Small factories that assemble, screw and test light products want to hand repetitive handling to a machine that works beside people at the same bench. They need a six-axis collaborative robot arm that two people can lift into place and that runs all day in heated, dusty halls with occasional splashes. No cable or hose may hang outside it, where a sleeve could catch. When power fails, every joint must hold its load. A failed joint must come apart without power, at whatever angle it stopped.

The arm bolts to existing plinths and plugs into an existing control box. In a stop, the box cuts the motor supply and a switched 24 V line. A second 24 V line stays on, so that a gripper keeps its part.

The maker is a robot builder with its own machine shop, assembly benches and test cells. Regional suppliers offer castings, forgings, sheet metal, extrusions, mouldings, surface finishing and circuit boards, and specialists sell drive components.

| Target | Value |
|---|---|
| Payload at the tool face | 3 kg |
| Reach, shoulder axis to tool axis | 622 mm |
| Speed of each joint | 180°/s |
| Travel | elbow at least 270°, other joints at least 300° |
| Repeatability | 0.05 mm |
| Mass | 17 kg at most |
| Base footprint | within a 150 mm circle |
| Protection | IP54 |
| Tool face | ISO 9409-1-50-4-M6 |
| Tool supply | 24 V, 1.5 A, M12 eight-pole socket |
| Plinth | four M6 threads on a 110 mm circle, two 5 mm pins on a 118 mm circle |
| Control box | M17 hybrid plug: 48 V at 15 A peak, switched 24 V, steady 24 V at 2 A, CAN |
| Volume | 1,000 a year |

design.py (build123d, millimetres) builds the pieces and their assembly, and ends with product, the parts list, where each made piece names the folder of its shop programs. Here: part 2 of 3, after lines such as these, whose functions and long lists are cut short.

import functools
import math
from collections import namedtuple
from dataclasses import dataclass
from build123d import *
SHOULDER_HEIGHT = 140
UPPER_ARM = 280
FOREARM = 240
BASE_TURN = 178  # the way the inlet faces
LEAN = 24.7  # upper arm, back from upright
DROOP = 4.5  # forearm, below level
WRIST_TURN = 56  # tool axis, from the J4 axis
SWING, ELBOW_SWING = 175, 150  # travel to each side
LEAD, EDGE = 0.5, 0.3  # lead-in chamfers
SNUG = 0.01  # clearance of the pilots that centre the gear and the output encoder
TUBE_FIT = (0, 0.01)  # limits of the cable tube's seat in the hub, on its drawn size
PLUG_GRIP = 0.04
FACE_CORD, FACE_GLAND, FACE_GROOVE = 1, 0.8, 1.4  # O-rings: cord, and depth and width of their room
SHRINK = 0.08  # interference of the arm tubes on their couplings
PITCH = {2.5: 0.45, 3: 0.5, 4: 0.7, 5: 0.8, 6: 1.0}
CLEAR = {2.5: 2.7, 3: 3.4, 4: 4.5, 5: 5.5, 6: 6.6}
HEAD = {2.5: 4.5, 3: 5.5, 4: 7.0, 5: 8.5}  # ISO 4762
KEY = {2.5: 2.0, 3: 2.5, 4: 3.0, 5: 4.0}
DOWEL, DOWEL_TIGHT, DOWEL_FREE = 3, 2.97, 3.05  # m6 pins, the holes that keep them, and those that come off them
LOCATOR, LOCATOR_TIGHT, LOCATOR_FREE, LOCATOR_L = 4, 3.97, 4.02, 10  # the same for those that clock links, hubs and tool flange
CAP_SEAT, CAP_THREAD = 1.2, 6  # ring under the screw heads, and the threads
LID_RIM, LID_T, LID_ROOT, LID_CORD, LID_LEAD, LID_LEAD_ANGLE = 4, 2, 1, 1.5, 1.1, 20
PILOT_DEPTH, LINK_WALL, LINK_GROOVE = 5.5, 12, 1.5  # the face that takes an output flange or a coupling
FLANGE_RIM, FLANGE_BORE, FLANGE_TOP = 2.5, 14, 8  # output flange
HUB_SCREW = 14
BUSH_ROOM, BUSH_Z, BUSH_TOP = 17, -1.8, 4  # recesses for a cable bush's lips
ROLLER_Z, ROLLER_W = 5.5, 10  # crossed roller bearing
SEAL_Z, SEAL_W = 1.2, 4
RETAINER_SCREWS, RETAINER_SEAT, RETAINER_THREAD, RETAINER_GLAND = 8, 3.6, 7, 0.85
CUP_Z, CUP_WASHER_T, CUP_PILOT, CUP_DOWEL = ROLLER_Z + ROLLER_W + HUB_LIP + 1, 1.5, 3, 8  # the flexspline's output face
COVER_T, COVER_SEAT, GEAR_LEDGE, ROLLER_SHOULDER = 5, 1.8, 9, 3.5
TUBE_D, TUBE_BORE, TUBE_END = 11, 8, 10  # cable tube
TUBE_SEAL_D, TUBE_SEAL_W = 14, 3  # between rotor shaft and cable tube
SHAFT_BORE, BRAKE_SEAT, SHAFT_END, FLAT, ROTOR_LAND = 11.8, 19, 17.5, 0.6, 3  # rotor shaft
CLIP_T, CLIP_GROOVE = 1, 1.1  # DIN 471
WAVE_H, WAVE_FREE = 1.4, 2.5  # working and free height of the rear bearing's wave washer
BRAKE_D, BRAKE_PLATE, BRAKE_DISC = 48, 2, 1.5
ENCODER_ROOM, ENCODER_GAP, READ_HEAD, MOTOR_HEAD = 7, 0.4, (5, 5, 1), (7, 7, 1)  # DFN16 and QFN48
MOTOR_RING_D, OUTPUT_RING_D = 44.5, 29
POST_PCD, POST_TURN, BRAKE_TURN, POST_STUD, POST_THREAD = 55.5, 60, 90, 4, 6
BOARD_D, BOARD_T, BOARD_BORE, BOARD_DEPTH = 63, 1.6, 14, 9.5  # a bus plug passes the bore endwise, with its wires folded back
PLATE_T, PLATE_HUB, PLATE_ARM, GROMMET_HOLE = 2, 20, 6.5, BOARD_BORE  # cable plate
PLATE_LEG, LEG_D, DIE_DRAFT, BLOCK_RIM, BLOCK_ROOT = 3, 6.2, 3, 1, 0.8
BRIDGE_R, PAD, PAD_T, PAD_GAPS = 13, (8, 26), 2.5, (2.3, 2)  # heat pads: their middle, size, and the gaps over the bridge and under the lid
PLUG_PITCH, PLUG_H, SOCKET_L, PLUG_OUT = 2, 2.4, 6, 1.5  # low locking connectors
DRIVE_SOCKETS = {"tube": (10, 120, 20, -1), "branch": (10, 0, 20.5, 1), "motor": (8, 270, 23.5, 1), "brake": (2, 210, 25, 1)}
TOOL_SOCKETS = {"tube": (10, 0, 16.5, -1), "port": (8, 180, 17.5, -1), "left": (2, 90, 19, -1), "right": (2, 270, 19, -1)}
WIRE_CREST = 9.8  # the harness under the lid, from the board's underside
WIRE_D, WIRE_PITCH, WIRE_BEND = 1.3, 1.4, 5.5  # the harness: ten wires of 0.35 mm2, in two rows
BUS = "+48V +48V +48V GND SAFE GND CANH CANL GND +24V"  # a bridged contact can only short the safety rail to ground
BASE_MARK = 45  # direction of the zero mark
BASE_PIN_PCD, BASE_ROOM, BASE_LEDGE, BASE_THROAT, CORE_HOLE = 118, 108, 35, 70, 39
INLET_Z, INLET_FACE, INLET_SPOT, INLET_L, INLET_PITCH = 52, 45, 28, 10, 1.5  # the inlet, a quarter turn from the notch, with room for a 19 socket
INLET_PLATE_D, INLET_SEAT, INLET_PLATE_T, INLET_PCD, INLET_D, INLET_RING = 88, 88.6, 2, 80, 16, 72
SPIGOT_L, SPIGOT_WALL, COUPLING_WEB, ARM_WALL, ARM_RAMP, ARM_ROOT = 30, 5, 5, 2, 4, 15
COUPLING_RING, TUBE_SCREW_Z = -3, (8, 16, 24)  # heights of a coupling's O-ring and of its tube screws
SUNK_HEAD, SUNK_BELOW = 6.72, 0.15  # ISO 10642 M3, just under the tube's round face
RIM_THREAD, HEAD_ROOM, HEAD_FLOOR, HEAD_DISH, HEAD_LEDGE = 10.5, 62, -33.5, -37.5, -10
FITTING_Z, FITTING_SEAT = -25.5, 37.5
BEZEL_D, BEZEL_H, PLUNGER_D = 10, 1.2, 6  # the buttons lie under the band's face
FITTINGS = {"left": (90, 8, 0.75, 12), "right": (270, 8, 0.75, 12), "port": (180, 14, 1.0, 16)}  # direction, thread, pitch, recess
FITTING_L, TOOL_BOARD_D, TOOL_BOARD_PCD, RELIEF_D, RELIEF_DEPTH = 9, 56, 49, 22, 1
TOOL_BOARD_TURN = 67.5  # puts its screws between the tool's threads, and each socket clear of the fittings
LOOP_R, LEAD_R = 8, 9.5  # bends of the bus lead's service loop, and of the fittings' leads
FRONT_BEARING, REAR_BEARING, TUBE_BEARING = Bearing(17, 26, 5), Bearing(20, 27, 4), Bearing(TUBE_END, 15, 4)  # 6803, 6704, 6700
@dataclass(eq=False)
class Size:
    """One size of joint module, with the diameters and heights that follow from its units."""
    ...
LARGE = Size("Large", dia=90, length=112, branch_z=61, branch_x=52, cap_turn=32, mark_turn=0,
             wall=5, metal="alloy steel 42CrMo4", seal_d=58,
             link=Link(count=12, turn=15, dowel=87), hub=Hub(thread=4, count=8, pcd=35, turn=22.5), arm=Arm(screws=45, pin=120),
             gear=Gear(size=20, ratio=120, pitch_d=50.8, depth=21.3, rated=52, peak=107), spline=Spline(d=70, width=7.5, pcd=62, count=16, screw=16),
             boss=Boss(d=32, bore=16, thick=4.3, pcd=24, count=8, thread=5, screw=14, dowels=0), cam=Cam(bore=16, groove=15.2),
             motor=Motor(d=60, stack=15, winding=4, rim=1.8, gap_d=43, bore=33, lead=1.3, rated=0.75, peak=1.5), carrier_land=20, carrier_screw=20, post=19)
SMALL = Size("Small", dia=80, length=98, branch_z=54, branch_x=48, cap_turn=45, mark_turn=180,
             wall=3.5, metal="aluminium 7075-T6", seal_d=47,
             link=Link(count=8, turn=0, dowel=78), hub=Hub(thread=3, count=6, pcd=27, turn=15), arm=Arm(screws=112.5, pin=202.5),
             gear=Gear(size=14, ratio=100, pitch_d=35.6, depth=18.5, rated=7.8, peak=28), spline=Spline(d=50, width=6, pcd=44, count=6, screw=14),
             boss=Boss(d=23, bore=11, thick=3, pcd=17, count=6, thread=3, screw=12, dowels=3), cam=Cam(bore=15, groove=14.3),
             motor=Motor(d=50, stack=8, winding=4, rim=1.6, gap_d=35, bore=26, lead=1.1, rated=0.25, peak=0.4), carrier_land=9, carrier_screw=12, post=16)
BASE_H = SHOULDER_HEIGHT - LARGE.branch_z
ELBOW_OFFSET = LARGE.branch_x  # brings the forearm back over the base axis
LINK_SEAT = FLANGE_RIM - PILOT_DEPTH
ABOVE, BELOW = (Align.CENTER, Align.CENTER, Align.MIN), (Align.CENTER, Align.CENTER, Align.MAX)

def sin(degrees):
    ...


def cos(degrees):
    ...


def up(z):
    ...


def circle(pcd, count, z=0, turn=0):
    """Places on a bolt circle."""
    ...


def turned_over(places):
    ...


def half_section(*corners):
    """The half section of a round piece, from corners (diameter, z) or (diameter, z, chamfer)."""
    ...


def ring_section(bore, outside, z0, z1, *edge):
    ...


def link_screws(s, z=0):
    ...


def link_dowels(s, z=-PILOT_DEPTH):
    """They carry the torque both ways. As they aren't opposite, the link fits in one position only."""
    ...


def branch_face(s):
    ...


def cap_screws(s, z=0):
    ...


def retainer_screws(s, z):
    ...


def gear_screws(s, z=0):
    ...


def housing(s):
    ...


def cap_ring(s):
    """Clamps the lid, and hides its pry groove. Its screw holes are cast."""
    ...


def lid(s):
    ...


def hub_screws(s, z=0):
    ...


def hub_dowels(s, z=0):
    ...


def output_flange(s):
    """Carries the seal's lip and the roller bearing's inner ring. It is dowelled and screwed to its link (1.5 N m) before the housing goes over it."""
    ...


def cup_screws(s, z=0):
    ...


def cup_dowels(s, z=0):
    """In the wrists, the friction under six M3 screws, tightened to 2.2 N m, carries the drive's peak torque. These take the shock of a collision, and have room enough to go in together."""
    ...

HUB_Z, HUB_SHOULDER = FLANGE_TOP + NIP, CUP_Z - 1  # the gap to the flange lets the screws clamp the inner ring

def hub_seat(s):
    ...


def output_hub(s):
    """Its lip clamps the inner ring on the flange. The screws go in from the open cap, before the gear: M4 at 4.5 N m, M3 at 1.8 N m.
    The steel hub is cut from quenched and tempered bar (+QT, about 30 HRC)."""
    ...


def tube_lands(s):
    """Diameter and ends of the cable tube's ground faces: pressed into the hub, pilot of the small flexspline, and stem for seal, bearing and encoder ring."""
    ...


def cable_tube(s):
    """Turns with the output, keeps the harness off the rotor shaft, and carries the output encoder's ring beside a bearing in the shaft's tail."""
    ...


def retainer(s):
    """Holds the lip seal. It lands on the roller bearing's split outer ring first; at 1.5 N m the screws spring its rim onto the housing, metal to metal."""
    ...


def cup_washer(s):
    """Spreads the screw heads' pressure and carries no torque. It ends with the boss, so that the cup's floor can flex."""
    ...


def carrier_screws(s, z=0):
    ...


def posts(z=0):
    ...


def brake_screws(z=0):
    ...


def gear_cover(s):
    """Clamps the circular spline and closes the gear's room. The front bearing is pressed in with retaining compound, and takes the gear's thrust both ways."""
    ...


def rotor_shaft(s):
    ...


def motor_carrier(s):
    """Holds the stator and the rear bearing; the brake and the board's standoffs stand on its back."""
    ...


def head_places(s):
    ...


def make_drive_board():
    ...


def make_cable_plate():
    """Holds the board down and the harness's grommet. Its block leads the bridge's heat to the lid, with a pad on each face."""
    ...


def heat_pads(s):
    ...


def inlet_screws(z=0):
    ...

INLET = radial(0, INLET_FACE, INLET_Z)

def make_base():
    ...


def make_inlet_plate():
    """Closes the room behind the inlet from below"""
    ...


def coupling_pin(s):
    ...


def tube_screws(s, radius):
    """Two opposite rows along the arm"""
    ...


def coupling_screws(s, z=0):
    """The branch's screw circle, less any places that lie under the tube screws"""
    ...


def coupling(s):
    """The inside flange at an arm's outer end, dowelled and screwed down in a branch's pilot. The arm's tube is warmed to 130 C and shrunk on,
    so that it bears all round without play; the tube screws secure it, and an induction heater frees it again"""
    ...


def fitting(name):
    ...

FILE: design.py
def make_tool_board():
    with BuildPart() as part:
        with BuildSketch():
            Circle(TOOL_BOARD_D / 2)
            Circle(BOARD_BORE / 2, mode=Mode.SUBTRACT)
            with PolarLocations(TOOL_BOARD_PCD / 2, 4, 45):
                Circle(CLEAR[2.5] / 2, mode=Mode.SUBTRACT)
        extrude(amount=BOARD_T)
    return part.part


# ================================================================ bought units, to their catalogue sizes
def roller_ring(s, outer):
    """One ring of the crossed roller bearing. The rollers are one ridge on the inner ring"""
    pitch, roll, mid = (s.roller_d + s.roller_bore - 1) / 2, 2.7, ROLLER_W / 2
    seat, gap = (s.roller_d, pitch + 0.5) if outer else (s.roller_bore, pitch - 0.5)
    track = [(gap + 2 * roll, mid)] if outer else [(pitch + 0.4, mid - roll), (pitch + 0.4 + 2 * roll, mid), (pitch + 0.4, mid + roll)]
    with BuildPart() as part:
        revolve(half_section((seat, 0, LEAD), (gap, 0), (gap, mid - roll), *track, (gap, mid + roll), (gap, ROLLER_W), (seat, ROLLER_W, LEAD)), Axis.Z)
    return part.part


def ball_ring(bearing, outer):
    """One ring of a sealed ball bearing. Balls and seals are drawn with the outer ring, and run in the inner one's groove"""
    bore, outside, width = bearing
    seat, race, mid = outside if outer else bore, bore + 0.32 * (outside - bore) + 0.04 * outer, width / 2
    with BuildPart() as part:
        revolve(half_section((seat, 0, EDGE), (race, 0), (race, mid - 0.5), (race - 0.9, mid - 0.3), (race - 0.9, mid + 0.3), (race, mid + 0.5),
                             (race, width), (seat, width, EDGE)), Axis.Z)
    return part.part


def lip_seal(shaft, outside, width):
    """Its lip faces +z."""
    deep = outside - shaft
    with BuildPart() as part:
        revolve(half_section((shaft + 0.2 * deep, 0), (outside + 0.2, 0, EDGE), (outside + 0.2, width, EDGE), (outside - 0.25 * deep, width), (outside - 0.25 * deep, 0.3 * width),
                             (shaft + 0.4 * deep, 0.3 * width), (shaft + 0.25 * deep, 0.9 * width), (shaft - 0.3, 0.7 * width)), Axis.Z)
    return part.part


def o_ring(bore, cord):
    with BuildPart() as part:
        Torus((bore + cord) / 2, cord / 2)
    return part.part


def face_ring(bore):
    """An O-ring in its room above z = 0."""
    return up(FACE_GLAND / 2) * o_ring(bore, FACE_CORD)


def flatted_bore(d):
    with BuildSketch() as bore:
        Circle(d / 2)
        Rectangle(d - 2 * FLAT, 2 * d, mode=Mode.INTERSECT)
    return bore.sketch


def circular_spline(s):
    """Its fine teeth are drawn as a smooth face"""
    with BuildPart() as part:
        revolve(ring_section(s.gear.pitch_d + 0.1, s.spline.d, 0, s.spline.width, LEAD), Axis.Z)
        with Locations(gear_screws(s)):
            Hole(3.5 / 2)
    return part.part


def flexspline(s):
    boss, bore, thick = s.boss[:3]
    teeth, wall, depth, top = s.gear.pitch_d - 0.3, 0.5, s.gear.depth, s.gear.depth + s.spline.width
    cup = teeth - wall
    with BuildPart() as part:
        revolve(half_section((bore, 0, EDGE), (boss, 0), (boss, 0.3), (cup, 0.3, 2), (cup, depth - 1), (teeth, depth), (teeth, top), (cup - 2 * wall, top),
                             (cup - 2 * wall, 0.3 + wall, 1.7), (boss, 0.3 + wall), (boss, thick), (bore, thick)), Axis.Z)
        with Locations(cup_screws(s)):
            Hole((s.boss.thread + 0.5) / 2)
        for place in cup_dowels(s):
            with Locations(place):
                Hole(DOWEL_FREE / 2)
    return part.part


def wave_generator(s):
    """The cam in its thin ball bearing, bored for a hollow shaft. Its ellipse of a few tenths isn't drawn"""
    outside, width, hub, length = s.gear.pitch_d - 2, s.cam_top - s.spline_z, FRONT_BEARING.bore + 2, s.front_z - s.spline_z
    with BuildPart() as part:
        revolve(half_section((0, 0), (outside, 0, LEAD), (outside, width, LEAD), (hub, width), (hub, length), (0, length)), Axis.Z)
        for z in (0, width - 1.5):  # the gap between the races
            revolve(ring_section(0.78 * outside, 0.92 * outside, z, z + 1.5), Axis.Z, mode=Mode.SUBTRACT)
        extrude(flatted_bore(s.cam.bore), amount=length, mode=Mode.SUBTRACT)
    return part.part


def circlip(s):
    root = s.cam.groove / 2
    with BuildPart() as part:
        with BuildSketch():
            with Locations((-0.4, 0)):
                Circle(root + 1.8)
            with Locations((root + 1.6, 2.4), (root + 1.6, -2.4)):
                Circle(1.8)
                Circle(0.85, mode=Mode.SUBTRACT)
            Circle(root, mode=Mode.SUBTRACT)
            Rectangle(2 * root, 1.6, align=(Align.MIN, Align.CENTER), mode=Mode.SUBTRACT)
        extrude(amount=CLIP_T)
    return part.part


def stator(s):
    """The lamination stack with its potted end windings, in which a thermistor lies."""
    outside, stack, winding, _, gap = s.motor[:5]
    inside = gap + 2.6
    with BuildPart() as part:
        revolve(ring_section(gap, outside, 0, stack), Axis.Z)
        revolve(ring_section(inside, s.winding_d, -winding, stack + winding, 1.2), Axis.Z)
        for z, align in ((-1, BELOW), (stack + 1, ABOVE)):  # between the 18 coils
            with Locations(circle((inside + s.winding_d) / 2, 18, z)):
                Box(8, 0.9, winding, align=align, mode=Mode.SUBTRACT)
    return part.part


def rotor(s):
    """A steel ring with 20 magnets, which stand 2 out at each end of the stack."""
    outside, length = s.motor.gap_d - 1.2, s.motor.stack + 4
    with BuildPart() as part:
        revolve(ring_section(s.motor.bore, outside, -2, length - 2), Axis.Z)
        with Locations(circle(outside, 20, -2)):
            Box(4, 0.5, length, align=ABOVE, mode=Mode.SUBTRACT)
    return part.part


def brake_body(s):
    """Mounting plate with three ears, spacers, armature and coil body."""
    armature = BRAKE_PLATE + BRAKE_DISC
    with BuildPart() as part:
        with BuildSketch():
            Circle(BRAKE_D / 2)
            with PolarLocations(POST_PCD / 4, 3, BRAKE_TURN):
                SlotCenterToCenter(POST_PCD / 2, 6.5)
            with Locations(brake_screws()):
                Circle(CLEAR[2.5] / 2, mode=Mode.SUBTRACT)
        extrude(amount=BRAKE_PLATE)
        with Locations(circle(BRAKE_D - 4, 3, BRAKE_PLATE, 30)):
            Cylinder(1.5, BRAKE_DISC, align=ABOVE)
        revolve(ring_section(0, BRAKE_D, armature, s.post - ENCODER_ROOM), Axis.Z)
        revolve(ring_section(BRAKE_D - 2, BRAKE_D, armature + 1.3, armature + 1.5), Axis.Z, mode=Mode.SUBTRACT)  # the air gap
        Hole(BRAKE_SEAT / 2 + 2.1)
    return part.part


def brake_disc():
    with BuildPart() as part:
        revolve(ring_section(0, BRAKE_D - 8, BRAKE_PLATE, BRAKE_PLATE + BRAKE_DISC), Axis.Z)
        revolve(ring_section(0, BRAKE_SEAT + 3.2, 0.5, 7), Axis.Z)
        extrude(flatted_bore(BRAKE_SEAT), amount=8, mode=Mode.SUBTRACT)
    return part.part


def make_wave_washer():
    sheet = 0.3
    wave = (WAVE_FREE - sheet) / 2
    rims = [Edge.make_spline([(d / 2 * cos(a), d / 2 * sin(a), wave + wave * cos(3 * a)) for a in range(0, 360, 10)], periodic=True) for d in (23.4, 26.6)]
    with BuildPart() as part:
        extrude(Face.make_surface_from_curves(*rims), amount=sheet, dir=(0, 0, 1))
    return part.part


def make_motor_encoder_ring():
    inside, outside, high = OUTPUT_RING_D + 1, MOTOR_RING_D, LARGE.track_z - LARGE.motor_ring_z
    with BuildPart() as part:
        revolve(half_section((SHAFT_END, 0, EDGE), (outside, 0), (outside, high), (inside, high), (inside, 2), (SHAFT_END, 2)), Axis.Z)
    return part.part


def make_output_encoder_ring():
    """Its hub stands on the inner ring of the tube's bearing."""
    hub, foot, high = TUBE_END + 1.5, LARGE.tail_z - LARGE.output_ring_z, LARGE.track_z - LARGE.output_ring_z
    with BuildPart() as part:
        revolve(half_section((TUBE_END + SNUG, foot), (hub, foot), (hub, 0), (OUTPUT_RING_D, 0, 0.2), (OUTPUT_RING_D, high, 0.2), (TUBE_END + SNUG, high, 0.2)), Axis.Z)
    return part.part


def read_head(size):
    with BuildPart() as part:
        Box(*size, align=BELOW)
    return part.part


def make_heat_pad():
    """Soft as putty: it flows round the transistors and shunts, and insulates them."""
    with BuildPart() as part:
        Box(*PAD, PAD_T, align=ABOVE)
    return part.part


def standoff(length):
    with BuildPart() as part:
        with BuildSketch():
            RegularPolygon(5 / 2, 6, major_radius=False, rotation=30)
        extrude(amount=length)
        Cylinder(2.5 / 2, POST_STUD, align=BELOW)
        with Locations(up(length)):
            Hole(2.5 / 2, POST_THREAD)
    return part.part


def plug(ways, grip=PLUG_GRIP):
    """The socket's mouth is at x = 0 and the wires leave toward +x. The rib on one side is the key."""
    with BuildPart() as part:
        with Locations((PLUG_OUT, 0, PLUG_H / 2)):
            Box(PLUG_OUT + 4, ways * PLUG_PITCH + 1, PLUG_H - 0.8 + grip, align=(Align.MAX, Align.CENTER, Align.CENTER))
            Box(PLUG_OUT, ways * PLUG_PITCH + 3, PLUG_H - 0.2, align=(Align.MAX, Align.CENTER, Align.CENTER))
            with Locations((0, ways * PLUG_PITCH / 2 + 0.5, 0)):
                Box(PLUG_OUT + 4, 1.2, 0.6, align=(Align.MAX, Align.CENTER, Align.CENTER))
    return part.part


def socket(ways):
    """The body, without its latch ears and solder tabs"""
    with BuildPart() as part:
        Box(SOCKET_L, ways * PLUG_PITCH + 4, PLUG_H, align=(Align.MAX, Align.CENTER, Align.MIN))
        add(plug(ways, grip=0), mode=Mode.SUBTRACT)
    return part.part


def make_grommet():
    """Grips the wires, so that their twist and pull don't reach the plug. Its slot is drawn as they bend it."""
    centre = (WIRE_BEND, 0, WIRE_CREST - WIRE_BEND - BOARD_T - PLATE_LEG)
    with BuildPart() as part:
        revolve(half_section((0, -1.2), (GROMMET_HOLE + 3, -1.2, LEAD), (GROMMET_HOLE + 3, PLATE_T + 1.2, LEAD), (0, PLATE_T + 1.2)), Axis.Z)
        revolve(ring_section(GROMMET_HOLE, PLATE_HUB, 0, PLATE_T), Axis.Z, mode=Mode.SUBTRACT)
        with BuildSketch(up(centre[2])):
            RectangleRounded(WIRE_PITCH + WIRE_D - 0.1, 4 * WIRE_PITCH + WIRE_D - 0.1, WIRE_D / 2)
        revolve(axis=Axis(centre, (0, 1, 0)), mode=Mode.SUBTRACT)
    return part.part


def make_cable_bush():
    """Keeps the harness off the bore of an output flange. It is pushed in with its tapered lip first."""
    collar, lip = BUSH_ROOM - 0.5, FLANGE_BORE + 1
    with BuildPart() as part:
        revolve(half_section((TUBE_BORE, BUSH_Z - 1, EDGE), (collar, BUSH_Z - 1, EDGE), (collar, BUSH_Z), (FLANGE_BORE, BUSH_Z), (FLANGE_BORE, BUSH_TOP),
                             (lip, BUSH_TOP), (FLANGE_BORE - 1, BUSH_TOP + 2), (TUBE_BORE, BUSH_TOP + 2, EDGE)), Axis.Z)
    return part.part


def make_inlet():
    """M17 hybrid panel plug, screwed in onto its own seal at z = 0. Its insert is crimped to the base joint's lead, and clips in from behind."""
    with BuildPart() as part:
        with BuildSketch():
            RegularPolygon(19 / 2, 6, major_radius=False)
        extrude(amount=2.5)
        Cylinder(INLET_D / 2, INLET_L, align=BELOW)
        revolve(half_section((14.5, 2.5), (17, 2.5), (17, 11.5, LEAD), (14.5, 11.5)), Axis.Z)
        with Locations(circle(9, 8, 2.5) + [up(2.5)]):
            Cylinder(0.5, 7, align=ABOVE)
        with Locations((7, 0, 2.5)):
            Box(1.5, 1.5, 8, align=ABOVE)  # the key
    return part.part


def make_button():
    thread = FITTINGS["left"][1]
    with BuildPart() as part:
        revolve(half_section((0, -FITTING_L), (thread, -FITTING_L, LEAD), (thread, 0), (BEZEL_D, 0), (BEZEL_D, BEZEL_H, EDGE),
                             (PLUNGER_D, BEZEL_H), (PLUNGER_D, BEZEL_H + EDGE), (0, BEZEL_H + EDGE)), Axis.Z)
    return part.part


def make_tool_port():
    """Flush M12 A-coded socket with eight contacts (IEC 61076-2-101)."""
    thread = FITTINGS["port"][1]
    with BuildPart() as part:
        revolve(half_section((0, -FITTING_L), (thread, -FITTING_L, LEAD), (thread, 0), (15.5, 0), (15.5, 1.6, EDGE), (12, 1.6), (12, -6), (8.2, -6), (8.2, 1), (0, 1)), Axis.Z)
        with Locations(*circle(5.5, 7, 1), up(1)):
            Hole(0.45, 6)
    return part.part


@functools.cache
def cap_screw(d, length):
    with BuildPart() as part:
        revolve(half_section((0, -length), (d, -length, d / 8), (d, 0), (HEAD[d], 0), (HEAD[d], d, d / 10), (0, d)), Axis.Z)
        with BuildSketch(Plane.XY.offset(d)):
            RegularPolygon(KEY[d] / 2, 6, major_radius=False)
        extrude(amount=-0.55 * d, mode=Mode.SUBTRACT)
    return part.part


@functools.cache
def button_screw(length):
    """ISO 7380, M2.5."""
    with BuildPart() as part:
        revolve(half_section((0, -length), (2.5, -length, EDGE), (2.5, 0), (4.7, 0), (4.7, 0.2), (4, 0.9), (2.3, 1.4), (0, 1.4)), Axis.Z)
        with BuildSketch(Plane.XY.offset(1.4)):
            RegularPolygon(1.5 / 2, 6, major_radius=False)
        extrude(amount=-1, mode=Mode.SUBTRACT)
    return part.part


@functools.cache
def sunk_screw(length):
    """ISO 10642, M3."""
    with BuildPart() as part:
        revolve(half_section((0, -length), (3, -length, EDGE), (3, (3 - SUNK_HEAD) / 2), (SUNK_HEAD, 0), (0, 0)), Axis.Z)
        with BuildSketch():
            RegularPolygon(2 / 2, 6, major_radius=False)
        extrude(amount=-1.3, mode=Mode.SUBTRACT)
    return part.part


@functools.cache
def dowel(length, d=DOWEL):
    with BuildPart() as part:
        revolve(half_section((0, 0), (d, 0, EDGE), (d, length, EDGE), (0, length)), Axis.Z)
    return part.part


def locator():
    """A dowel with half of its length on each side of z = 0."""
    return up(-LOCATOR_L / 2) * dowel(LOCATOR_L, LOCATOR)


# ================================================================ the made pieces of each size
def make_large_housing():
    return housing(LARGE)


def make_large_cap_ring():
    return cap_ring(LARGE)


def make_large_lid():
    return lid(LARGE)


def make_large_output_flange():
    return output_flange(LARGE)


def make_large_output_hub():
    return output_hub(LARGE)


def make_large_cable_tube():
    return cable_tube(LARGE)


def make_large_retainer():
    return retainer(LARGE)


def make_large_cup_washer():
    return cup_washer(LARGE)


def make_large_gear_cover():
    return gear_cover(LARGE)


def make_large_rotor_shaft():
    return rotor_shaft(LARGE)


def make_large_motor_carrier():
    return motor_carrier(LARGE)


def make_large_coupling():
    return coupling(LARGE)


def make_small_housing():
    return housing(SMALL)


def make_small_cap_ring():
    return cap_ring(SMALL)


def make_small_lid():
    return lid(SMALL)


def make_small_output_flange():
    return output_flange(SMALL)


def make_small_output_hub():
    return output_hub(SMALL)


def make_small_cable_tube():
    return cable_tube(SMALL)


def make_small_retainer():
    return retainer(SMALL)


def make_small_cup_washer():
    return cup_washer(SMALL)


def make_small_gear_cover():
    return gear_cover(SMALL)


def make_small_rotor_shaft():
    return rotor_shaft(SMALL)


def make_small_motor_carrier():
    return motor_carrier(SMALL)


def make_small_coupling():
    return coupling(SMALL)


# ================================================================ where the joints stand
@dataclass
class Module:
    """A joint in the arm. Housing and output share their origin on the seam, and z toward the cap."""
    number: int
    name: str
    size: Size
    frame: Location  # of the housing, with x along its branch
    out: Location  # of the output flange
    body: str
    out_body: str
    angle: float  # from the middle of its travel
    swing: float = SWING


def frame(origin, z, x):
    return Location(Plane(origin, x_dir=x, z_dir=z))


ACROSS, UPRIGHT = Vector(0, -1, 0), Vector(0, 0, 1)
ALONG_UPPER, ALONG_FORE = Vector(-sin(LEAN), 0, cos(LEAN)), Vector(cos(DROOP), 0, -sin(DROOP))
ALONG_TOOL = Vector(sin(WRIST_TURN), -cos(WRIST_TURN), 0)
SEAM_2 = UPRIGHT * SHOULDER_HEIGHT + ACROSS * LARGE.branch_x
SEAM_3 = SEAM_2 + ALONG_UPPER * UPPER_ARM
SEAM_4 = SEAM_3 + ALONG_FORE * FOREARM + ACROSS * (SMALL.branch_z - ELBOW_OFFSET)
SEAM_5 = SEAM_4 + ACROSS * SMALL.branch_x + UPRIGHT * SMALL.branch_z
SEAM_6 = SEAM_5 + UPRIGHT * SMALL.branch_x + ALONG_TOOL * SMALL.branch_z
BASE = Rot(0, 0, BASE_TURN)
FRAMES = [frame(UPRIGHT * BASE_H, UPRIGHT, ACROSS), frame(SEAM_2, ACROSS, ALONG_UPPER), frame(SEAM_3, ACROSS, -ALONG_UPPER),
          frame(SEAM_4, -ACROSS, -ALONG_FORE), frame(SEAM_5, -UPRIGHT, -ACROSS), frame(SEAM_6, -ALONG_TOOL, -UPRIGHT)]
J1 = Module(1, "base", LARGE, FRAMES[0], BASE * up(BASE_H), "turret", "foot", 270 - BASE_TURN - BASE_MARK)
J2 = Module(2, "shoulder", LARGE, FRAMES[1], FRAMES[0] * branch_face(LARGE), "upper arm", "turret", LEAN)
J3 = Module(3, "elbow", LARGE, FRAMES[2], frame(SEAM_3, ACROSS, ALONG_FORE), "upper arm", "forearm", -90 - LEAN - DROOP, ELBOW_SWING)
J4 = Module(4, "wrist 1", SMALL, FRAMES[3], FRAMES[4] * branch_face(SMALL), "forearm", "inner wrist", -90 - DROOP)
J5 = Module(5, "wrist 2", SMALL, FRAMES[4], FRAMES[5] * branch_face(SMALL), "inner wrist", "outer wrist", -WRIST_TURN)
J6 = Module(6, "wrist 3", SMALL, FRAMES[5], frame(SEAM_6, -ALONG_TOOL, UPRIGHT), "outer wrist", "tool", 0)
JOINTS = [J1, J2, J3, J4, J5, J6]
ARM, WRIST = JOINTS[:3], JOINTS[3:]
LINKS = ["foot", "turret", "upper arm", "forearm", "inner wrist", "outer wrist", "tool"]

BRANCHES = {j.number: j.frame * branch_face(j.size) for j in (J2, J3, J4)}  # the faces that carry the arm tubes
BRANCH_SCREWS = {2: link_screws(LARGE, COUPLING_WEB), 3: coupling_screws(LARGE, COUPLING_WEB), 4: coupling_screws(SMALL, COUPLING_WEB)}
CROSS_PINS = [BRANCHES[j.number] * coupling_pin(j.size) for j in (J3, J4)]
TUBE_SCREWS = [[BRANCHES[j.number] * place for place in tube_screws(j.size, j.size.dia / 2 - SUNK_BELOW)] for j in (J3, J4)]
INLET_PLATE_Z = BASE_LEDGE - INLET_PLATE_T
TOOL_BOARD = J6.out * up(HEAD_FLOOR) * Rot(0, 0, TOOL_BOARD_TURN)


def socket_place(entry):
    """A socket's mouth on its board, with x toward the wires."""
    _, turn, radius, facing = entry
    return Rot(0, 0, turn) * Pos(radius, 0, BOARD_T) * Rot(0, 0, 90 - 90 * facing)


def drive_board_at(j):
    return j.frame * up(j.size.board_z)


def connectors(*names):
    """All mouths of one kind, from J1's board to the tool board."""
    boards = [(drive_board_at(j), DRIVE_SOCKETS) for j in JOINTS] + [(TOOL_BOARD, TOOL_SOCKETS)]
    return [board * socket_place(entry) for board, table in boards for name, entry in table.items() if name in names]


def copies(piece, places):
    return [place * piece for place in places]


def housed(joints, piece, places=lambda s: [up(0)]):
    """Copies of a piece in each of these joints' housings."""
    return [j.frame * place * piece for j in joints for place in places(j.size)]


def on_output(joints, piece, places=lambda s: [up(0)]):
    return [j.out * place * piece for j in joints for place in places(j.size)]


# ================================================================ the copies of one joint, and how they go together
def own(j, piece, count=1):
    """The names of a joint's copies of a piece that comes in two sizes."""
    return [f"{j.size.name} {piece}-{(j.number - 1) % 3 * count + k + 1}" for k in range(count)]


def shared(j, piece, count=1):
    return named(piece, count, (j.number - 1) * count)


def named(piece, count, after=0):
    return [f"{piece}-{after + k + 1}" for k in range(count)]


def axis(place):
    return Plane(place).z_dir


def put(names, way=None, travel=25):
    return {"put": names, "from": way, "travel": travel} if way else {"put": names}


def built(name, steps, way, travel):
    """A group that is built aside and then put in."""
    return [{"group": name, "steps": steps}, put(["@" + name], way, travel)]


def board_sockets(j, kind):
    return shared(j, f"Bus {kind}", 2) + shared(j, f"Motor {kind}") + shared(j, f"Two-way {kind}")


def tool_sockets(kind):
    return named(f"Bus {kind}", 1, 2 * len(JOINTS)) + named(f"Port {kind}", 1) + named(f"Two-way {kind}", 2, len(JOINTS))


def read_heads(j):
    return shared(j, "Motor read head") + shared(j, "Read head", 2)


def output_copies(j):
    s = j.size
    sized = {"output flange": 1, "roller inner ring": 1, "output hub": 1, "hub screw": s.hub.count, "cable tube": 1, "flexspline": 1, "cup washer": 1,
             "cup screw": s.boss.count, "cup dowel": s.boss.dowels, "flange O-ring": 1, "link screw": s.link.count}
    common = {"Link dowel": 2, "Hub dowel": 2, "Cable bush": 1, "Tube inner ring": 1, "Output encoder ring": 1}
    return [n for p, count in sized.items() for n in own(j, p, count)] + [n for p, count in common.items() for n in shared(j, p, count)]


def rotor_copies(j):
    pieces = ("rotor shaft", "rotor", "wave generator", "circlip", "front inner ring", "brake disc")
    return [own(j, p)[0] for p in pieces] + [shared(j, p)[0] for p in ("Rear inner ring", "Tube seal", "Tube outer ring", "Motor encoder ring")]


def housing_copies(j):
    sized = {"housing": 1, "roller outer ring": 1, "retainer": 1, "retainer O-ring": 1, "lip seal": 1, "circular spline": 1, "gear cover": 1, "gear screw": j.size.spline.count,
             "front outer ring": 1, "motor carrier": 1, "stator": 1, "carrier screw": 4, "brake": 1, "standoff": 3, "lid": 1, "lid O-ring": 1, "cap ring": 1}
    common = {"Retainer screw": RETAINER_SCREWS, "Rear outer ring": 1, "Wave washer": 1, "Brake screw": 3, "Drive board": 1,
              "Cable plate": 1, "Heat pad": 2, "Grommet": 1, "Plate screw": 3, "Cap screw": 4}
    return ([n for p, count in sized.items() for n in own(j, p, count)] + [n for p, count in common.items() for n in shared(j, p, count)]
            + read_heads(j) + board_sockets(j, "socket") + board_sockets(j, "plug"))


def module_joins(j):
    shaft, tube, hub, board = own(j, "rotor shaft"), own(j, "cable tube"), own(j, "output hub"), shared(j, "Drive board")
    in_hub = own(j, "roller inner ring") + tube + shared(j, "Hub dowel", 2) + own(j, "cup dowel", j.size.boss.dowels)
    on_shaft = own(j, "front inner ring") + own(j, "wave generator") + shared(j, "Rear inner ring") + shared(j, "Tube seal") + shared(j, "Tube outer ring")
    return [*[[n, *hub, "press"] for n in in_hub], *[[n, *shaft, "press"] for n in on_shaft],
            [*own(j, "lip seal"), *own(j, "retainer"), "press"], [*own(j, "front outer ring"), *own(j, "gear cover"), "press"],
            [*own(j, "stator"), *own(j, "motor carrier"), "glue"], [*own(j, "rotor"), *shaft, "glue"],
            [*shared(j, "Motor encoder ring"), *shaft, "glue"], [*shared(j, "Output encoder ring"), *tube, "glue"],  # a weak compound: they pull off for service
            *[[n, *shared(j, "Cable plate"), "glue"] for n in shared(j, "Heat pad", 2)],
            *[[n, *board, "solder"] for n in board_sockets(j, "socket") + read_heads(j)],
            *[[a, b, "press"] for a, b in zip(board_sockets(j, "plug"), board_sockets(j, "socket"))]]  # the plugs also latch


def bearing_steps(j):
    """The output bearing goes into the empty housing from the seam's side."""
    s, z = j.size, axis(j.frame)
    pins = [put(own(j, "cup dowel", s.boss.dowels), z)] if s.boss.dowels else []
    return [put(own(j, "roller outer ring") + own(j, "roller inner ring")), put(own(j, "output hub"), z), *pins, put(shared(j, "Hub dowel", 2), -z),
            put(own(j, "cable tube"), -z, 110), put(own(j, "housing"), z, 110), put(own(j, "retainer O-ring"), -z),
            *built(f"{j.name} retainer", [put(own(j, "retainer")), put(own(j, "lip seal"), z)], -z, 25),
            put(shared(j, "Retainer screw", RETAINER_SCREWS), -z)]


def plug_step(j, name):
    mouth = Plane(drive_board_at(j) * socket_place(DRIVE_SOCKETS[name])).x_dir
    return {"put": [board_sockets(j, "plug")[list(DRIVE_SOCKETS).index(name)]], "path": [mouth * 4.2, axis(j.frame) * 20]}


def drive_steps(j):
    """Gear, motor, brake, encoders and board all go in from the cap's side. Everything is pressed onto the shaft while it is still loose."""
    s, z = j.size, axis(j.frame)
    deep = s.length
    cover = [put(own(j, "gear cover")), put(own(j, "front inner ring") + own(j, "front outer ring"), z)]
    shaft = [put(own(j, "rotor shaft")), put(own(j, "rotor"), z, 60), put(shared(j, "Rear inner ring") + shared(j, "Rear outer ring"), z, 30),
             put(shared(j, "Tube seal"), z), put(shared(j, "Tube inner ring") + shared(j, "Tube outer ring"), z),
             *built(f"{j.name} cover", cover, -z, 25), put(own(j, "wave generator"), -z), put(own(j, "circlip"), -z)]
    board = [put(shared(j, "Drive board")), put(board_sockets(j, "socket"), z), put(read_heads(j), -z)]
    plate = [put(shared(j, "Cable plate")), put(shared(j, "Grommet"), z), *[put([pad], z * side) for pad, side in zip(shared(j, "Heat pad", 2), (-1, 1))]]
    return [put(own(j, "flexspline"), z, deep), put(own(j, "cup washer"), z, deep), put(own(j, "cup screw", s.boss.count), z, deep),
            put(own(j, "circular spline"), z, deep),
            *built(f"{j.name} shaft", shaft, z, deep), put(own(j, "gear screw", s.spline.count), z, deep),
            *built(f"{j.name} stator", [put(own(j, "motor carrier")), put(own(j, "stator"), -z, 35)], z, deep), put(own(j, "carrier screw", 4), z, deep),
            put(shared(j, "Wave washer"), z, 50), put(own(j, "standoff", 3), z, 50),
            put(own(j, "brake") + own(j, "brake disc"), z, 50), put(shared(j, "Brake screw", 3), z, 50),
            put(shared(j, "Motor encoder ring"), z), put(shared(j, "Output encoder ring"), z),
            *built(f"{j.name} board", board, z, 25), *built(f"{j.name} plate", plate, z, 25), put(shared(j, "Plate screw", 3), z),
            *[plug_step(j, name) for name in ("tube", "motor", "brake")]]


def joint_steps(j):
    """A joint is built on the piece that takes its output, all from the cap's side, and each screw is tightened in full view as it goes in.
    Its lead is threaded through the flange first. It comes apart the same way, without power and at any angle."""
    s, z = j.size, axis(j.frame)
    return [put(shared(j, "Link dowel", 2), z), put(own(j, "flange O-ring"), z),
            *built(f"{j.name} flange", [put(own(j, "output flange")), put(shared(j, "Cable bush"), -z)], z, 25), put(own(j, "link screw", s.link.count), z),
            *built(f"{j.name} housing", bearing_steps(j), z, 25), put(own(j, "hub screw", s.hub.count), z, s.length + 10), *drive_steps(j)]


def closing_steps(j):
    z = axis(j.frame)
    return [plug_step(j, "branch"), *built(f"{j.name} lid", [put(own(j, "lid")), put(own(j, "lid O-ring"), -z)], z, 25),
            put(own(j, "cap ring"), z), put(shared(j, "Cap screw", 4), z)]


def branch_steps(j, flange, travel=50):
    """An inside flange, built by these steps, is dowelled and screwed to a branch."""
    z, k, count = axis(BRANCHES[j.number]), j.number - 2, len(BRANCH_SCREWS[j.number])
    ring = put(named(f"{j.size.name} coupling O-ring", 1, k % 2), -z, 30)
    return [put(named("Coupling dowel", 2, 2 * k), z), *built(f"{j.name} branch", [*flange, ring], z, 25),
            put(named(f"{j.size.name} coupling screw", count, k % 2 * j.size.link.count), z, travel)]


def coupling_steps(j, k):
    return branch_steps(j, [put(named(f"{j.size.name} coupling", 1)), put(named("Cross pin", 1, k), axis(CROSS_PINS[k]))])


def tube_screw_names(k):
    return named("Tube screw", len(TUBE_SCREWS[k]), k * len(TUBE_SCREWS[0]))


def tube_screw_steps(k):
    return [put([name], axis(place), 12) for name, place in zip(tube_screw_names(k), TUBE_SCREWS[k])]


def tool_flange_steps():
    """The fittings are screwed in with their leads hanging free, and then plugged. The bus lead is plugged last, on its loop, with the cup held before the head."""
    back = axis(J6.out)
    plugs = [{"put": [name], "path": [Plane(TOOL_BOARD * socket_place(entry)).x_dir * 4.2, back * 25]} for name, entry in zip(tool_sockets("plug"), TOOL_SOCKETS.values())]
    return [put(["Tool flange-1"]), put(["Rim dowel-1"], back),
            *[put([name], axis(J6.out * fitting(side))) for name, side in zip(["Button-1", "Button-2", "Tool port-1"], FITTINGS)],
            *built("tool board", [put(["Tool board-1"]), put(tool_sockets("socket"), back)], back, 25), put(named("Tool board screw", 4), back, 30), *reversed(plugs)]


# ================================================================ the ways of the wires
def way(body, place, *stations):
    """Stations (x, z, heading) in the x-z plane of a place: each gives body, point, direction, and the side on which the next wire lies."""
    plane = Plane(place)
    return [(body, plane.from_local_coords((x, 0, z)), plane.x_dir * cos(heading) + plane.z_dir * sin(heading), plane.y_dir) for x, z, heading in stations]


def backward(stations):
    return [(body, point, -heading, side) for body, point, heading, side in reversed(stations)]


def from_plug(body, board, entry, *stations):
    """A way that starts at a plug; z counts from the board's underside."""
    _, turn, radius, facing = entry
    return [(*rest, side * facing) for *rest, side in way(body, board * Rot(0, 0, turn), (radius + facing * PLUG_OUT, PLUG_Z, 90 - 90 * facing), *stations)]


PLUG_Z = BOARD_T + PLUG_H / 2


def tube_way(j):
    """Over the cable plate, through its grommet and down the cable tube, where the wires twist."""
    return from_plug(j.body, drive_board_at(j), DRIVE_SOCKETS["tube"], (WIRE_BEND, WIRE_CREST, 180), (0, WIRE_CREST - WIRE_BEND, 270))


def branch_way(j):
    """Down the motor carrier's channel and out through the branch. The plug comes in upright by the branch's window, and rises in the channel."""
    s = j.size
    channel, low = s.bore / 2 - 2.5, s.branch_z - s.board_z
    return from_plug(j.body, drive_board_at(j), DRIVE_SOCKETS["branch"], (channel - WIRE_BEND, PLUG_Z, 0), (channel, PLUG_Z - WIRE_BEND, 270),
                     (channel, low + WIRE_BEND, 270), (channel + WIRE_BEND, low, 0))


def lead_way(j, name, radius, z, bend_r):
    """From a plug over the board's edge and down to the side of the motor or brake."""
    low, turn_at = z - j.size.board_z, max(radius, DRIVE_SOCKETS[name][2] + PLUG_OUT) + 0.5
    return from_plug(j.body, drive_board_at(j), DRIVE_SOCKETS[name], (turn_at, PLUG_Z, 0), (turn_at + bend_r, PLUG_Z - bend_r, 270),
                     (turn_at + bend_r, low + bend_r, 270), (turn_at, low, 180), (radius, low, 180))


def motor_leads(j):
    """Two leads a phase, between the two wires of the winding's thermistor."""
    stations = lead_way(j, "motor", j.size.winding_d / 2, j.size.stack_top + 2, 5.2)
    sensor, phases = ("white", 0.8), [(colour, j.size.motor.lead) for colour in ("yellow", "green", "blue") for _ in range(2)]
    return gathered(stations, [sensor, *phases, sensor], [PLUG_PITCH, PLUG_PITCH, (PLUG_PITCH + WIRE_PITCH) / 2, *3 * [WIRE_PITCH]])


def fitting_way(name):
    """From its socket, in a rising arc round the middle of the cup, to the back of a button or of the port."""
    high, half, turn = FITTING_Z - HEAD_FLOOR, TOOL_BOARD_TURN / 2, FITTINGS[name][0]
    floor, start = J6.out * up(HEAD_FLOOR), LEAD_R * cos(half) / sin(half)
    crown = floor * Rot(0, 0, turn + half) * Pos(LEAD_R / sin(half) - LEAD_R, 0) * Rot(0, 0, -90)
    return (from_plug("tool", TOOL_BOARD, TOOL_SOCKETS[name], (start, PLUG_Z + 0.3, 165)) + way("tool", crown, (0, PLUG_Z + 3, 12))
            + way("tool", floor * Rot(0, 0, turn), (start, high - 0.7, 6), (FITTING_SEAT - FITTING_L, high, 0)))


def port_leads():
    """The port's eight wires lie too wide for the buttons' arc, and sweep to it in one bend."""
    mouth, rise, *_, back = fitting_way("port")
    return gathered([mouth, rise, back], TOOL_SOCKETS["port"][0] * [("grey", 0.9)], [PLUG_PITCH, PLUG_PITCH, WIRE_PITCH])


def service_loop():
    """The bus lead rises from the tool board and makes one turn in the head, so that the flange comes 50 off with it plugged."""
    low, climb = PLUG_Z + 1.5 + 2 * WIRE_BEND, 1.5
    corners = ((2 * LOOP_R, LOOP_R, 90), (LOOP_R, 2 * LOOP_R, 180), (-WIRE_BEND, 2 * LOOP_R, 180), (-WIRE_BEND - LOOP_R, LOOP_R, 270))
    loop = [station for k, (x, y, turn) in enumerate(corners, 1) for station in way("tool", TOOL_BOARD * Pos(x, y) * Rot(0, 0, turn), (0, low + k * climb, 8))]
    loop += way("tool", TOOL_BOARD, (-WIRE_BEND, low + 5 * climb, 0), (0, low + 5 * climb + WIRE_BEND, 90))
    rise = from_plug("tool", TOOL_BOARD, TOOL_SOCKETS["tube"], (LOOP_R, low - 2 * WIRE_BEND, 180), (LOOP_R - WIRE_BEND, low - WIRE_BEND, 90), (LOOP_R, low, 0))
    return rise + [(*rest, -side) for *rest, side in loop]


def cable(colour, d, stations, offsets):
    """One wire along a way. Its offsets lie to the side and square to that."""
    return {"d": d, "finish": f"{colour} plastic",
            "through": [[body, point + side * a + heading.cross(side) * b, heading] for (body, point, heading, side), (a, b) in zip(stations, offsets)]}


def gathered(stations, leads, pitches):
    """A lead (colour, diameter) from each contact of a plug, side by side, with a pitch for each station."""
    return [cable(colour, d, stations, [(pitch * (k - (len(leads) - 1) / 2), 0) for pitch in pitches]) for k, (colour, d) in enumerate(leads)]


def wires(stations, colours, d):
    """Wires side by side along a way."""
    return gathered(stations, [(colour, d) for colour in colours], len(stations) * [PLUG_PITCH])


def joined(first, second):
    """Two ways in line, with the wires twisted evenly between them."""
    (body, start, heading, side), (_, end, _, last) = first[-1], second[0]
    twist = math.degrees(math.atan2(side.cross(last).dot(heading), side.dot(last)))
    steps = math.ceil(abs(twist) / 46)
    return first + [(body, start + (end - start) * (k / steps), heading, side.rotate(Axis(start, heading), twist * k / steps)) for k in range(1, steps)] + second


def lead(stations, first_pitch=PLUG_PITCH):
    """A section of the harness: two rows of wires, which spread to one at each plug."""
    colours = {"+48V": "red", "GND": "black", "SAFE": "yellow", "CANH": "white", "CANL": "blue", "+24V": "brown"}
    nets, made_up = BUS.split(), []
    for k, net in enumerate(nets):
        contact, packed = k - (len(nets) - 1) / 2, (WIRE_PITCH * (k // 2 - (len(nets) - 2) / 4), WIRE_PITCH * (k % 2 - 0.5))
        start = (contact * first_pitch, 0) if first_pitch else packed
        made_up.append(cable(colours[net], WIRE_D, stations, [start, *(len(stations) - 2) * [packed], (contact * PLUG_PITCH, 0)]))
    return made_up


def harness():
    bend_r = 30
    inlet = way("foot", BASE, (INLET_FACE - INLET_L, INLET_Z, 180), (2 * WIRE_BEND, INLET_Z, 180), (0, INLET_Z + 2 * WIRE_BEND, 90))
    elbow = way("forearm", J3.out, (0, bend_r - ELBOW_OFFSET, 270), (bend_r, -ELBOW_OFFSET, 0))
    pairs = [(branch_way(J1), tube_way(J2)), (branch_way(J2), branch_way(J3)), (joined(tube_way(J3), elbow), branch_way(J4)),
             (tube_way(J4), branch_way(J5)), (tube_way(J5), branch_way(J6)), (tube_way(J6), service_loop())]
    return lead(joined(inlet, backward(tube_way(J1))), None) + [wire for first, second in pairs for wire in lead(joined(first, backward(second)))]


# ================================================================ the list of pieces
WHITE, SILVER = "#f4f3f4 paint", "#b9b3b5 anodised aluminium"
CAST, WROUGHT, STRONG, SHEET, STEEL = "aluminium A356", "aluminium 6061-T6", "aluminium 7075-T6", "aluminium 5052-H32", "steel C45"
STAINLESS, NITRILE, DIE_CAST = "stainless steel 304", "rubber NBR", "aluminium A380"


def made(name, material, finish="aluminium"):
    return {name: {"folder": name.lower().replace(" ", "_"), "material": material, "finish": finish}}


def bought(what, material, finish, grams, **more):
    return {"bought": what, "material": material, "finish": finish, "grams": grams, **more}


def thread(male, d, pitch, z0, z1):
    return {"male": male, "d": d, "pitch": pitch, "from": [0, 0, z0], "to": [0, 0, z1]}


def bought_standoff(length, grams):
    return bought(f"male-female hexagon standoff M2.5 x {length} + {POST_STUD}, 5 across flats, brass", "brass", "brass", grams,
                  threads=[thread(True, 2.5, PITCH[2.5], 0, -POST_STUD), thread(False, 2.5, PITCH[2.5], length, length - POST_THREAD)])


def bought_dowel(d, length, grams):
    return bought(f"hardened dowel pin {d} m6 x {length}, steel, ISO 8734", "hardened steel, 60 HRC", "ground steel", grams)


def sized_pieces(s, roller, gear, motor, brake):
    """roller, gear, motor, brake: the unit's rating or series, and the grams of its parts."""
    n, dark = s.name, "dark grey anodised aluminium"
    roller_name = f"crossed roller bearing {s.roller_bore} x {s.roller_d} x {ROLLER_W}, split outer ring, {roller[0]} kN"
    gear_name = f"strain wave reducer, {gear[0]} cup component set {s.gear.size} with hollow wave generator, {s.gear.ratio} to 1, {s.gear.rated} N m"
    motor_name = f"frameless torque motor {s.motor.d} x {s.motor.stack}, bore {s.motor.bore}, {s.motor.rated} N m, 48 V, 10k NTC in the winding, {motor[0]}"
    brake_name = f"thin spring-applied brake {brake[0]} N m, 24 V 6 W, bore {BRAKE_SEAT}, {BRAKE_D} x {s.post - ENCODER_ROOM}"
    return {
        **made(f"{n} housing", CAST, WHITE), **made(f"{n} cap ring", DIE_CAST, "#e8631c paint"), **made(f"{n} lid", DIE_CAST, "#dedde0 paint"),
        **made(f"{n} output flange", STRONG, dark), **made(f"{n} output hub", s.metal, dark if s.metal == STRONG else "blackened steel"),
        **made(f"{n} cable tube", STAINLESS, "stainless steel"),
        **made(f"{n} retainer", STRONG), **made(f"{n} cup washer", STAINLESS, "stainless steel"), **made(f"{n} gear cover", WROUGHT),
        **made(f"{n} rotor shaft", STEEL, "blackened steel"), **made(f"{n} motor carrier", WROUGHT), **made(f"{n} coupling", WROUGHT),
        f"{n} roller outer ring": bought(roller_name, "bearing steel", "ground steel", roller[1]),
        f"{n} roller inner ring": bought(roller_name, "bearing steel", "ground steel", roller[2]),
        f"{n} circular spline": bought(gear_name, "cast iron", "grey steel", gear[1]),
        f"{n} flexspline": bought(gear_name, "alloy steel", "bright steel", gear[2]),
        f"{n} wave generator": bought(gear_name, "bearing steel", "bright steel", gear[3]),
        f"{n} stator": bought(motor_name, "laminated silicon steel, copper", "copper", motor[1]),
        f"{n} rotor": bought(motor_name, "steel ring with neodymium magnets", "nickel", motor[2]),
        f"{n} brake": bought(brake_name, "mild steel S235", "zinc steel", brake[1]),
        f"{n} brake disc": bought(brake_name, "steel hub with linings", "black linings", brake[2]),
        **thin_bearing(f"{n} front", 6803, FRONT_BEARING, 3, 5),
        f"{n} lip seal": bought(f"rotary lip seal {s.land_d} x {s.seal_d} x {SEAL_W}, NBR", "rubber NBR", "black rubber", 4),
        f"{n} flange O-ring": {"bought": f"ORING {s.link_ring}x{FACE_CORD}"}, f"{n} lid O-ring": {"bought": f"ORING {s.bore}x{LID_CORD}"},
        f"{n} retainer O-ring": {"bought": f"ORING {s.retainer_ring}x{FACE_CORD}"},
        f"{n} coupling O-ring": {"bought": f"ORING {s.pilot_d - 2 * FACE_CORD}x{FACE_CORD}"},
        f"{n} circlip": bought(f"shaft circlip DIN 471 {s.cam.bore} x {CLIP_T}, groove {s.cam.groove} x {CLIP_GROOVE}", "spring steel", "blackened steel", 0.8, flexible=True),
        f"{n} standoff": bought_standoff(s.post, 3),
        f"{n} link screw": {"bought": "ISO4762 M3x8"}, f"{n} coupling screw": {"bought": "ISO4762 M3x16"},
        f"{n} hub screw": {"bought": f"ISO4762 M{s.hub.thread}x{HUB_SCREW}"},
        f"{n} cup screw": {"bought": f"ISO4762 M{s.boss.thread}x{s.boss.screw}"}, f"{n} gear screw": {"bought": f"ISO4762 M3x{s.spline.screw}"},
        f"{n} carrier screw": {"bought": f"ISO4762 M3x{s.carrier_screw}"},
    }


def close_fits(s):
    """The diameters that are held closer than their process holds them: the cable tube's press fit, the pilots that centre the gear, and the shrink fit"""
    nose = [(s.boss.bore - SNUG, CUP_Z + CUP_PILOT / 2, "h6")] if s.hub_top > CUP_Z else []
    in_hub, in_housing = (HUB_Z + CUP_Z) / 2, s.cover_z + COVER_T / 2
    fits = {"cable tube": [(tube_lands(s)[0][0], in_hub, list(TUBE_FIT))], "output hub": [(TUBE_D, in_hub, "H6"), *nose],
            "gear cover": [(s.cover_d - SNUG, in_housing, "js6")], "housing": [(s.cover_d, in_housing, "H6")],
            "coupling": [(s.pilot_d + SHRINK, SPIGOT_L / 2, "js6")]}
    return {f"{s.name} {piece}": {"features": [{"at": [0, 0, z], "d": d, "size": size} for d, z, size in rounds]} for piece, rounds in fits.items()}


def thin_bearing(name, number, bearing, *grams):
    what = f"thin ball bearing {number}-2RS, {bearing.bore} x {bearing.d} x {bearing.width}"
    return {f"{name} {ring} ring": bought(what, "bearing steel", "ground steel", g) for ring, g in zip(("inner", "outer"), grams)}


def connector_pieces(name, ways):
    return {f"{name} socket": bought(f"Pico-Lock 2.0 board socket, {ways} ways, 6.5 A a contact", "PA6", "black plastic", 0.1 * ways),
            f"{name} plug": bought(f"Pico-Lock 2.0 keyed crimp plug, {ways} ways, 6.5 A a contact", "PA6", "white plastic", 0.1 * ways)}


if __name__ == "__main__":
    assembly = Compound(children=[
        BASE * make_base(),  # Base-1
        BASE * up(BASE_LEDGE) * face_ring(INLET_RING),  # Inlet O-ring-1
        BASE * up(INLET_PLATE_Z) * make_inlet_plate(),  # Inlet plate-1
        BASE * INLET * make_inlet(),  # Inlet-1
        *[BASE * place * cap_screw(3, 8) for place in inlet_screws(INLET_PLATE_Z)],  # Inlet screw

        *housed(ARM, make_large_housing()),  # Large housing
        *on_output(ARM, make_large_output_flange()),  # Large output flange
        *on_output(ARM, face_ring(LARGE.link_ring), lambda s: [up(-PILOT_DEPTH - FACE_GLAND)]),  # Large flange O-ring
        *housed(ARM, make_large_retainer()),  # Large retainer
        *housed(ARM, o_ring(LARGE.retainer_ring, FACE_CORD), lambda s: [up(ROLLER_Z + RETAINER_GLAND / 2)]),  # Large retainer O-ring
        *housed(ARM, lip_seal(LARGE.land_d, LARGE.seal_d, SEAL_W), lambda s: [up(SEAL_Z)]),  # Large lip seal
        *housed(ARM, roller_ring(LARGE, True), lambda s: [up(ROLLER_Z)]),  # Large roller outer ring
        *on_output(ARM, roller_ring(LARGE, False), lambda s: [up(ROLLER_Z)]),  # Large roller inner ring
        *on_output(ARM, make_large_output_hub()),  # Large output hub
        *on_output(ARM, cap_screw(LARGE.hub.thread, HUB_SCREW), lambda s: hub_screws(s, hub_seat(s))),  # Large hub screw
        *on_output(ARM, cap_screw(3, 8), lambda s: link_screws(s, LINK_SEAT)),  # Large link screw
        *on_output(ARM, make_large_cable_tube()),  # Large cable tube
        *on_output(ARM, flexspline(LARGE), lambda s: [up(CUP_Z)]),  # Large flexspline
        *on_output(ARM, make_large_cup_washer(), lambda s: [up(CUP_Z + s.boss.thick)]),  # Large cup washer
        *on_output(ARM, cap_screw(LARGE.boss.thread, LARGE.boss.screw), lambda s: cup_screws(s, CUP_Z + s.boss.thick + CUP_WASHER_T)),  # Large cup screw
        *housed(ARM, circular_spline(LARGE), lambda s: [up(s.spline_z)]),  # Large circular spline
        *housed(ARM, wave_generator(LARGE), lambda s: [up(s.spline_z)]),  # Large wave generator
        *housed(ARM, circlip(LARGE), lambda s: [up(s.spline_z - CLIP_T)]),  # Large circlip
        *housed(ARM, make_large_gear_cover()),  # Large gear cover
        *housed(ARM, cap_screw(3, LARGE.spline.screw), lambda s: gear_screws(s, s.cover_z + COVER_SEAT)),  # Large gear screw
        *housed(ARM, ball_ring(FRONT_BEARING, False), lambda s: [up(s.front_z)]),  # Large front inner ring
        *housed(ARM, ball_ring(FRONT_BEARING, True), lambda s: [up(s.front_z)]),  # Large front outer ring
        *housed(ARM, make_large_rotor_shaft()),  # Large rotor shaft
        *housed(ARM, rotor(LARGE), lambda s: [up(s.stack_z)]),  # Large rotor
        *housed(ARM, stator(LARGE), lambda s: [up(s.stack_z)]),  # Large stator
        *housed(ARM, make_large_motor_carrier()),  # Large motor carrier
        *housed(ARM, cap_screw(3, LARGE.carrier_screw), lambda s: carrier_screws(s, s.carrier_seat)),  # Large carrier screw
        *housed(ARM, brake_body(LARGE), lambda s: [up(s.brake_z)]),  # Large brake
        *housed(ARM, brake_disc(), lambda s: [up(s.brake_z)]),  # Large brake disc
        *housed(ARM, standoff(LARGE.post), lambda s: posts(s.brake_z)),  # Large standoff
        *housed(ARM, make_large_lid(), lambda s: [up(s.length)]),  # Large lid
        *housed(ARM, o_ring(LARGE.bore, LID_CORD), lambda s: [up(s.length - LID_RIM / 2)]),  # Large lid O-ring
        *housed(ARM, make_large_cap_ring(), lambda s: [up(s.length)]),  # Large cap ring

        *housed(WRIST, make_small_housing()),  # Small housing
        *on_output(WRIST, make_small_output_flange()),  # Small output flange
        *on_output(WRIST, face_ring(SMALL.link_ring), lambda s: [up(-PILOT_DEPTH - FACE_GLAND)]),  # Small flange O-ring
        *housed(WRIST, make_small_retainer()),  # Small retainer
        *housed(WRIST, o_ring(SMALL.retainer_ring, FACE_CORD), lambda s: [up(ROLLER_Z + RETAINER_GLAND / 2)]),  # Small retainer O-ring
        *housed(WRIST, lip_seal(SMALL.land_d, SMALL.seal_d, SEAL_W), lambda s: [up(SEAL_Z)]),  # Small lip seal
        *housed(WRIST, roller_ring(SMALL, True), lambda s: [up(ROLLER_Z)]),  # Small roller outer ring
        *on_output(WRIST, roller_ring(SMALL, False), lambda s: [up(ROLLER_Z)]),  # Small roller inner ring
        *on_output(WRIST, make_small_output_hub()),  # Small output hub
        *on_output(WRIST, cap_screw(SMALL.hub.thread, HUB_SCREW), lambda s: hub_screws(s, hub_seat(s))),  # Small hub screw
        *on_output(WRIST, cap_screw(3, 8), lambda s: link_screws(s, LINK_SEAT)),  # Small link screw
        *on_output(WRIST, make_small_cable_tube()),  # Small cable tube
        *on_output(WRIST, flexspline(SMALL), lambda s: [up(CUP_Z)]),  # Small flexspline
        *on_output(WRIST, dowel(CUP_DOWEL), lambda s: cup_dowels(s, CUP_Z + s.boss.thick - 0.1 - CUP_DOWEL)),  # Small cup dowel
        *on_output(WRIST, make_small_cup_washer(), lambda s: [up(CUP_Z + s.boss.thick)]),  # Small cup washer
        *on_output(WRIST, cap_screw(SMALL.boss.thread, SMALL.boss.screw), lambda s: cup_screws(s, CUP_Z + s.boss.thick + CUP_WASHER_T)),  # Small cup screw
        *housed(WRIST, circular_spline(SMALL), lambda s: [up(s.spline_z)]),  # Small circular spline
        *housed(WRIST, wave_generator(SMALL), lambda s: [up(s.spline_z)]),  # Small wave generator
        *housed(WRIST, circlip(SMALL), lambda s: [up(s.spline_z - CLIP_T)]),  # Small circlip
        *housed(WRIST, make_small_gear_cover()),  # Small gear cover
        *housed(WRIST, cap_screw(3, SMALL.spline.screw), lambda s: gear_screws(s, s.cover_z + COVER_SEAT)),  # Small gear screw
        *housed(WRIST, ball_ring(FRONT_BEARING, False), lambda s: [up(s.front_z)]),  # Small front inner ring
        *housed(WRIST, ball_ring(FRONT_BEARING, True), lambda s: [up(s.front_z)]),  # Small front outer ring
        *housed(WRIST, make_small_rotor_shaft()),  # Small rotor shaft
        *housed(WRIST, rotor(SMALL), lambda s: [up(s.stack_z)]),  # Small rotor
        *housed(WRIST, stator(SMALL), lambda s: [up(s.stack_z)]),  # Small stator
        *housed(WRIST, make_small_motor_carrier()),  # Small motor carrier
        *housed(WRIST, cap_screw(3, SMALL.carrier_screw), lambda s: carrier_screws(s, s.carrier_seat)),  # Small carrier screw
        *housed(WRIST, brake_body(SMALL), lambda s: [up(s.brake_z)]),  # Small brake
        *housed(WRIST, brake_disc(), lambda s: [up(s.brake_z)]),  # Small brake disc
        *housed(WRIST, standoff(SMALL.post), lambda s: posts(s.brake_z)),  # Small standoff
        *housed(WRIST, make_small_lid(), lambda s: [up(s.length)]),  # Small lid
        *housed(WRIST, o_ring(SMALL.bore, LID_CORD), lambda s: [up(s.length - LID_RIM / 2)]),  # Small lid O-ring
        *housed(WRIST, make_small_cap_ring(), lambda s: [up(s.length)]),  # Small cap ring

        *on_output(JOINTS, locator(), link_dowels),  # Link dowel
        *on_output(JOINTS, locator(), lambda s: hub_dowels(s, HUB_Z)),  # Hub dowel
        *on_output(JOINTS, make_cable_bush()),  # Cable bush
        *housed(JOINTS, cap_screw(3, 8), lambda s: retainer_screws(s, RETAINER_SEAT)),  # Retainer screw
        *housed(JOINTS, ball_ring(REAR_BEARING, False), lambda s: [up(s.rear_z)]),  # Rear inner ring
        *housed(JOINTS, ball_ring(REAR_BEARING, True), lambda s: [up(s.rear_z)]),  # Rear outer ring
        *housed(JOINTS, lip_seal(TUBE_END, TUBE_SEAL_D, TUBE_SEAL_W), lambda s: turned_over([up(s.tube_seal_z + TUBE_SEAL_W)])),  # Tube seal
        *on_output(JOINTS, ball_ring(TUBE_BEARING, False), lambda s: [up(s.tube_bearing_z)]),  # Tube inner ring
        *housed(JOINTS, ball_ring(TUBE_BEARING, True), lambda s: [up(s.tube_bearing_z)]),  # Tube outer ring
        *housed(JOINTS, make_wave_washer(), lambda s: [up(s.brake_z - (WAVE_H + WAVE_FREE) / 2)]),  # Wave washer
        *housed(JOINTS, cap_screw(2.5, 6), lambda s: brake_screws(s.brake_z + BRAKE_PLATE)),  # Brake screw
        *housed(JOINTS, make_motor_encoder_ring(), lambda s: [up(s.motor_ring_z)]),  # Motor encoder ring
        *on_output(JOINTS, make_output_encoder_ring(), lambda s: [up(s.output_ring_z)]),  # Output encoder ring
        *housed(JOINTS, make_drive_board(), lambda s: [up(s.board_z)]),  # Drive board
        *housed(JOINTS, read_head(MOTOR_HEAD), lambda s: head_places(s)[:1]),  # Motor read head
        *housed(JOINTS, read_head(READ_HEAD), lambda s: head_places(s)[1:]),  # Read head
        *copies(socket(10), connectors("tube", "branch")),  # Bus socket
        *copies(plug(10), connectors("tube", "branch")),  # Bus plug

        *copies(socket(8), connectors("port")),  # Port socket
        *copies(plug(8), connectors("port")),  # Port plug
        *copies(socket(8), connectors("motor")),  # Motor socket
        *copies(plug(8), connectors("motor")),  # Motor plug
        *copies(socket(2), connectors("brake", "left", "right")),  # Two-way socket
        *copies(plug(2), connectors("brake", "left", "right")),  # Two-way plug
        *housed(JOINTS, make_heat_pad(), heat_pads),  # Heat pad
        *housed(JOINTS, make_cable_plate(), lambda s: [up(s.board_z + BOARD_T)]),  # Cable plate
        *housed(JOINTS, make_grommet(), lambda s: [up(s.plate_z) * Rot(0, 0, DRIVE_SOCKETS["tube"][1])]),  # Grommet
        *housed(JOINTS, button_screw(12), lambda s: posts(s.plate_z + PLATE_T)),  # Plate screw
        *housed(JOINTS, button_screw(6), lambda s: cap_screws(s, s.length + CAP_SEAT)),  # Cap screw

        BRANCHES[3] * make_large_coupling(),  # Large coupling-1
        BRANCHES[4] * make_small_coupling(),  # Small coupling-1
        *[BRANCHES[j.number] * place * locator() for j in (J2, J3, J4) for place in link_dowels(j.size)],  # Coupling dowel
        *[BRANCHES[k] * up(COUPLING_RING) * o_ring(LARGE.pilot_d - 2 * FACE_CORD, FACE_CORD) for k in (2, 3)],  # Large coupling O-ring
        BRANCHES[4] * up(COUPLING_RING) * o_ring(SMALL.pilot_d - 2 * FACE_CORD, FACE_CORD),  # Small coupling O-ring-1
        *[BRANCHES[k] * place * cap_screw(3, 16) for k in (2, 3) for place in BRANCH_SCREWS[k]],  # Large coupling screw
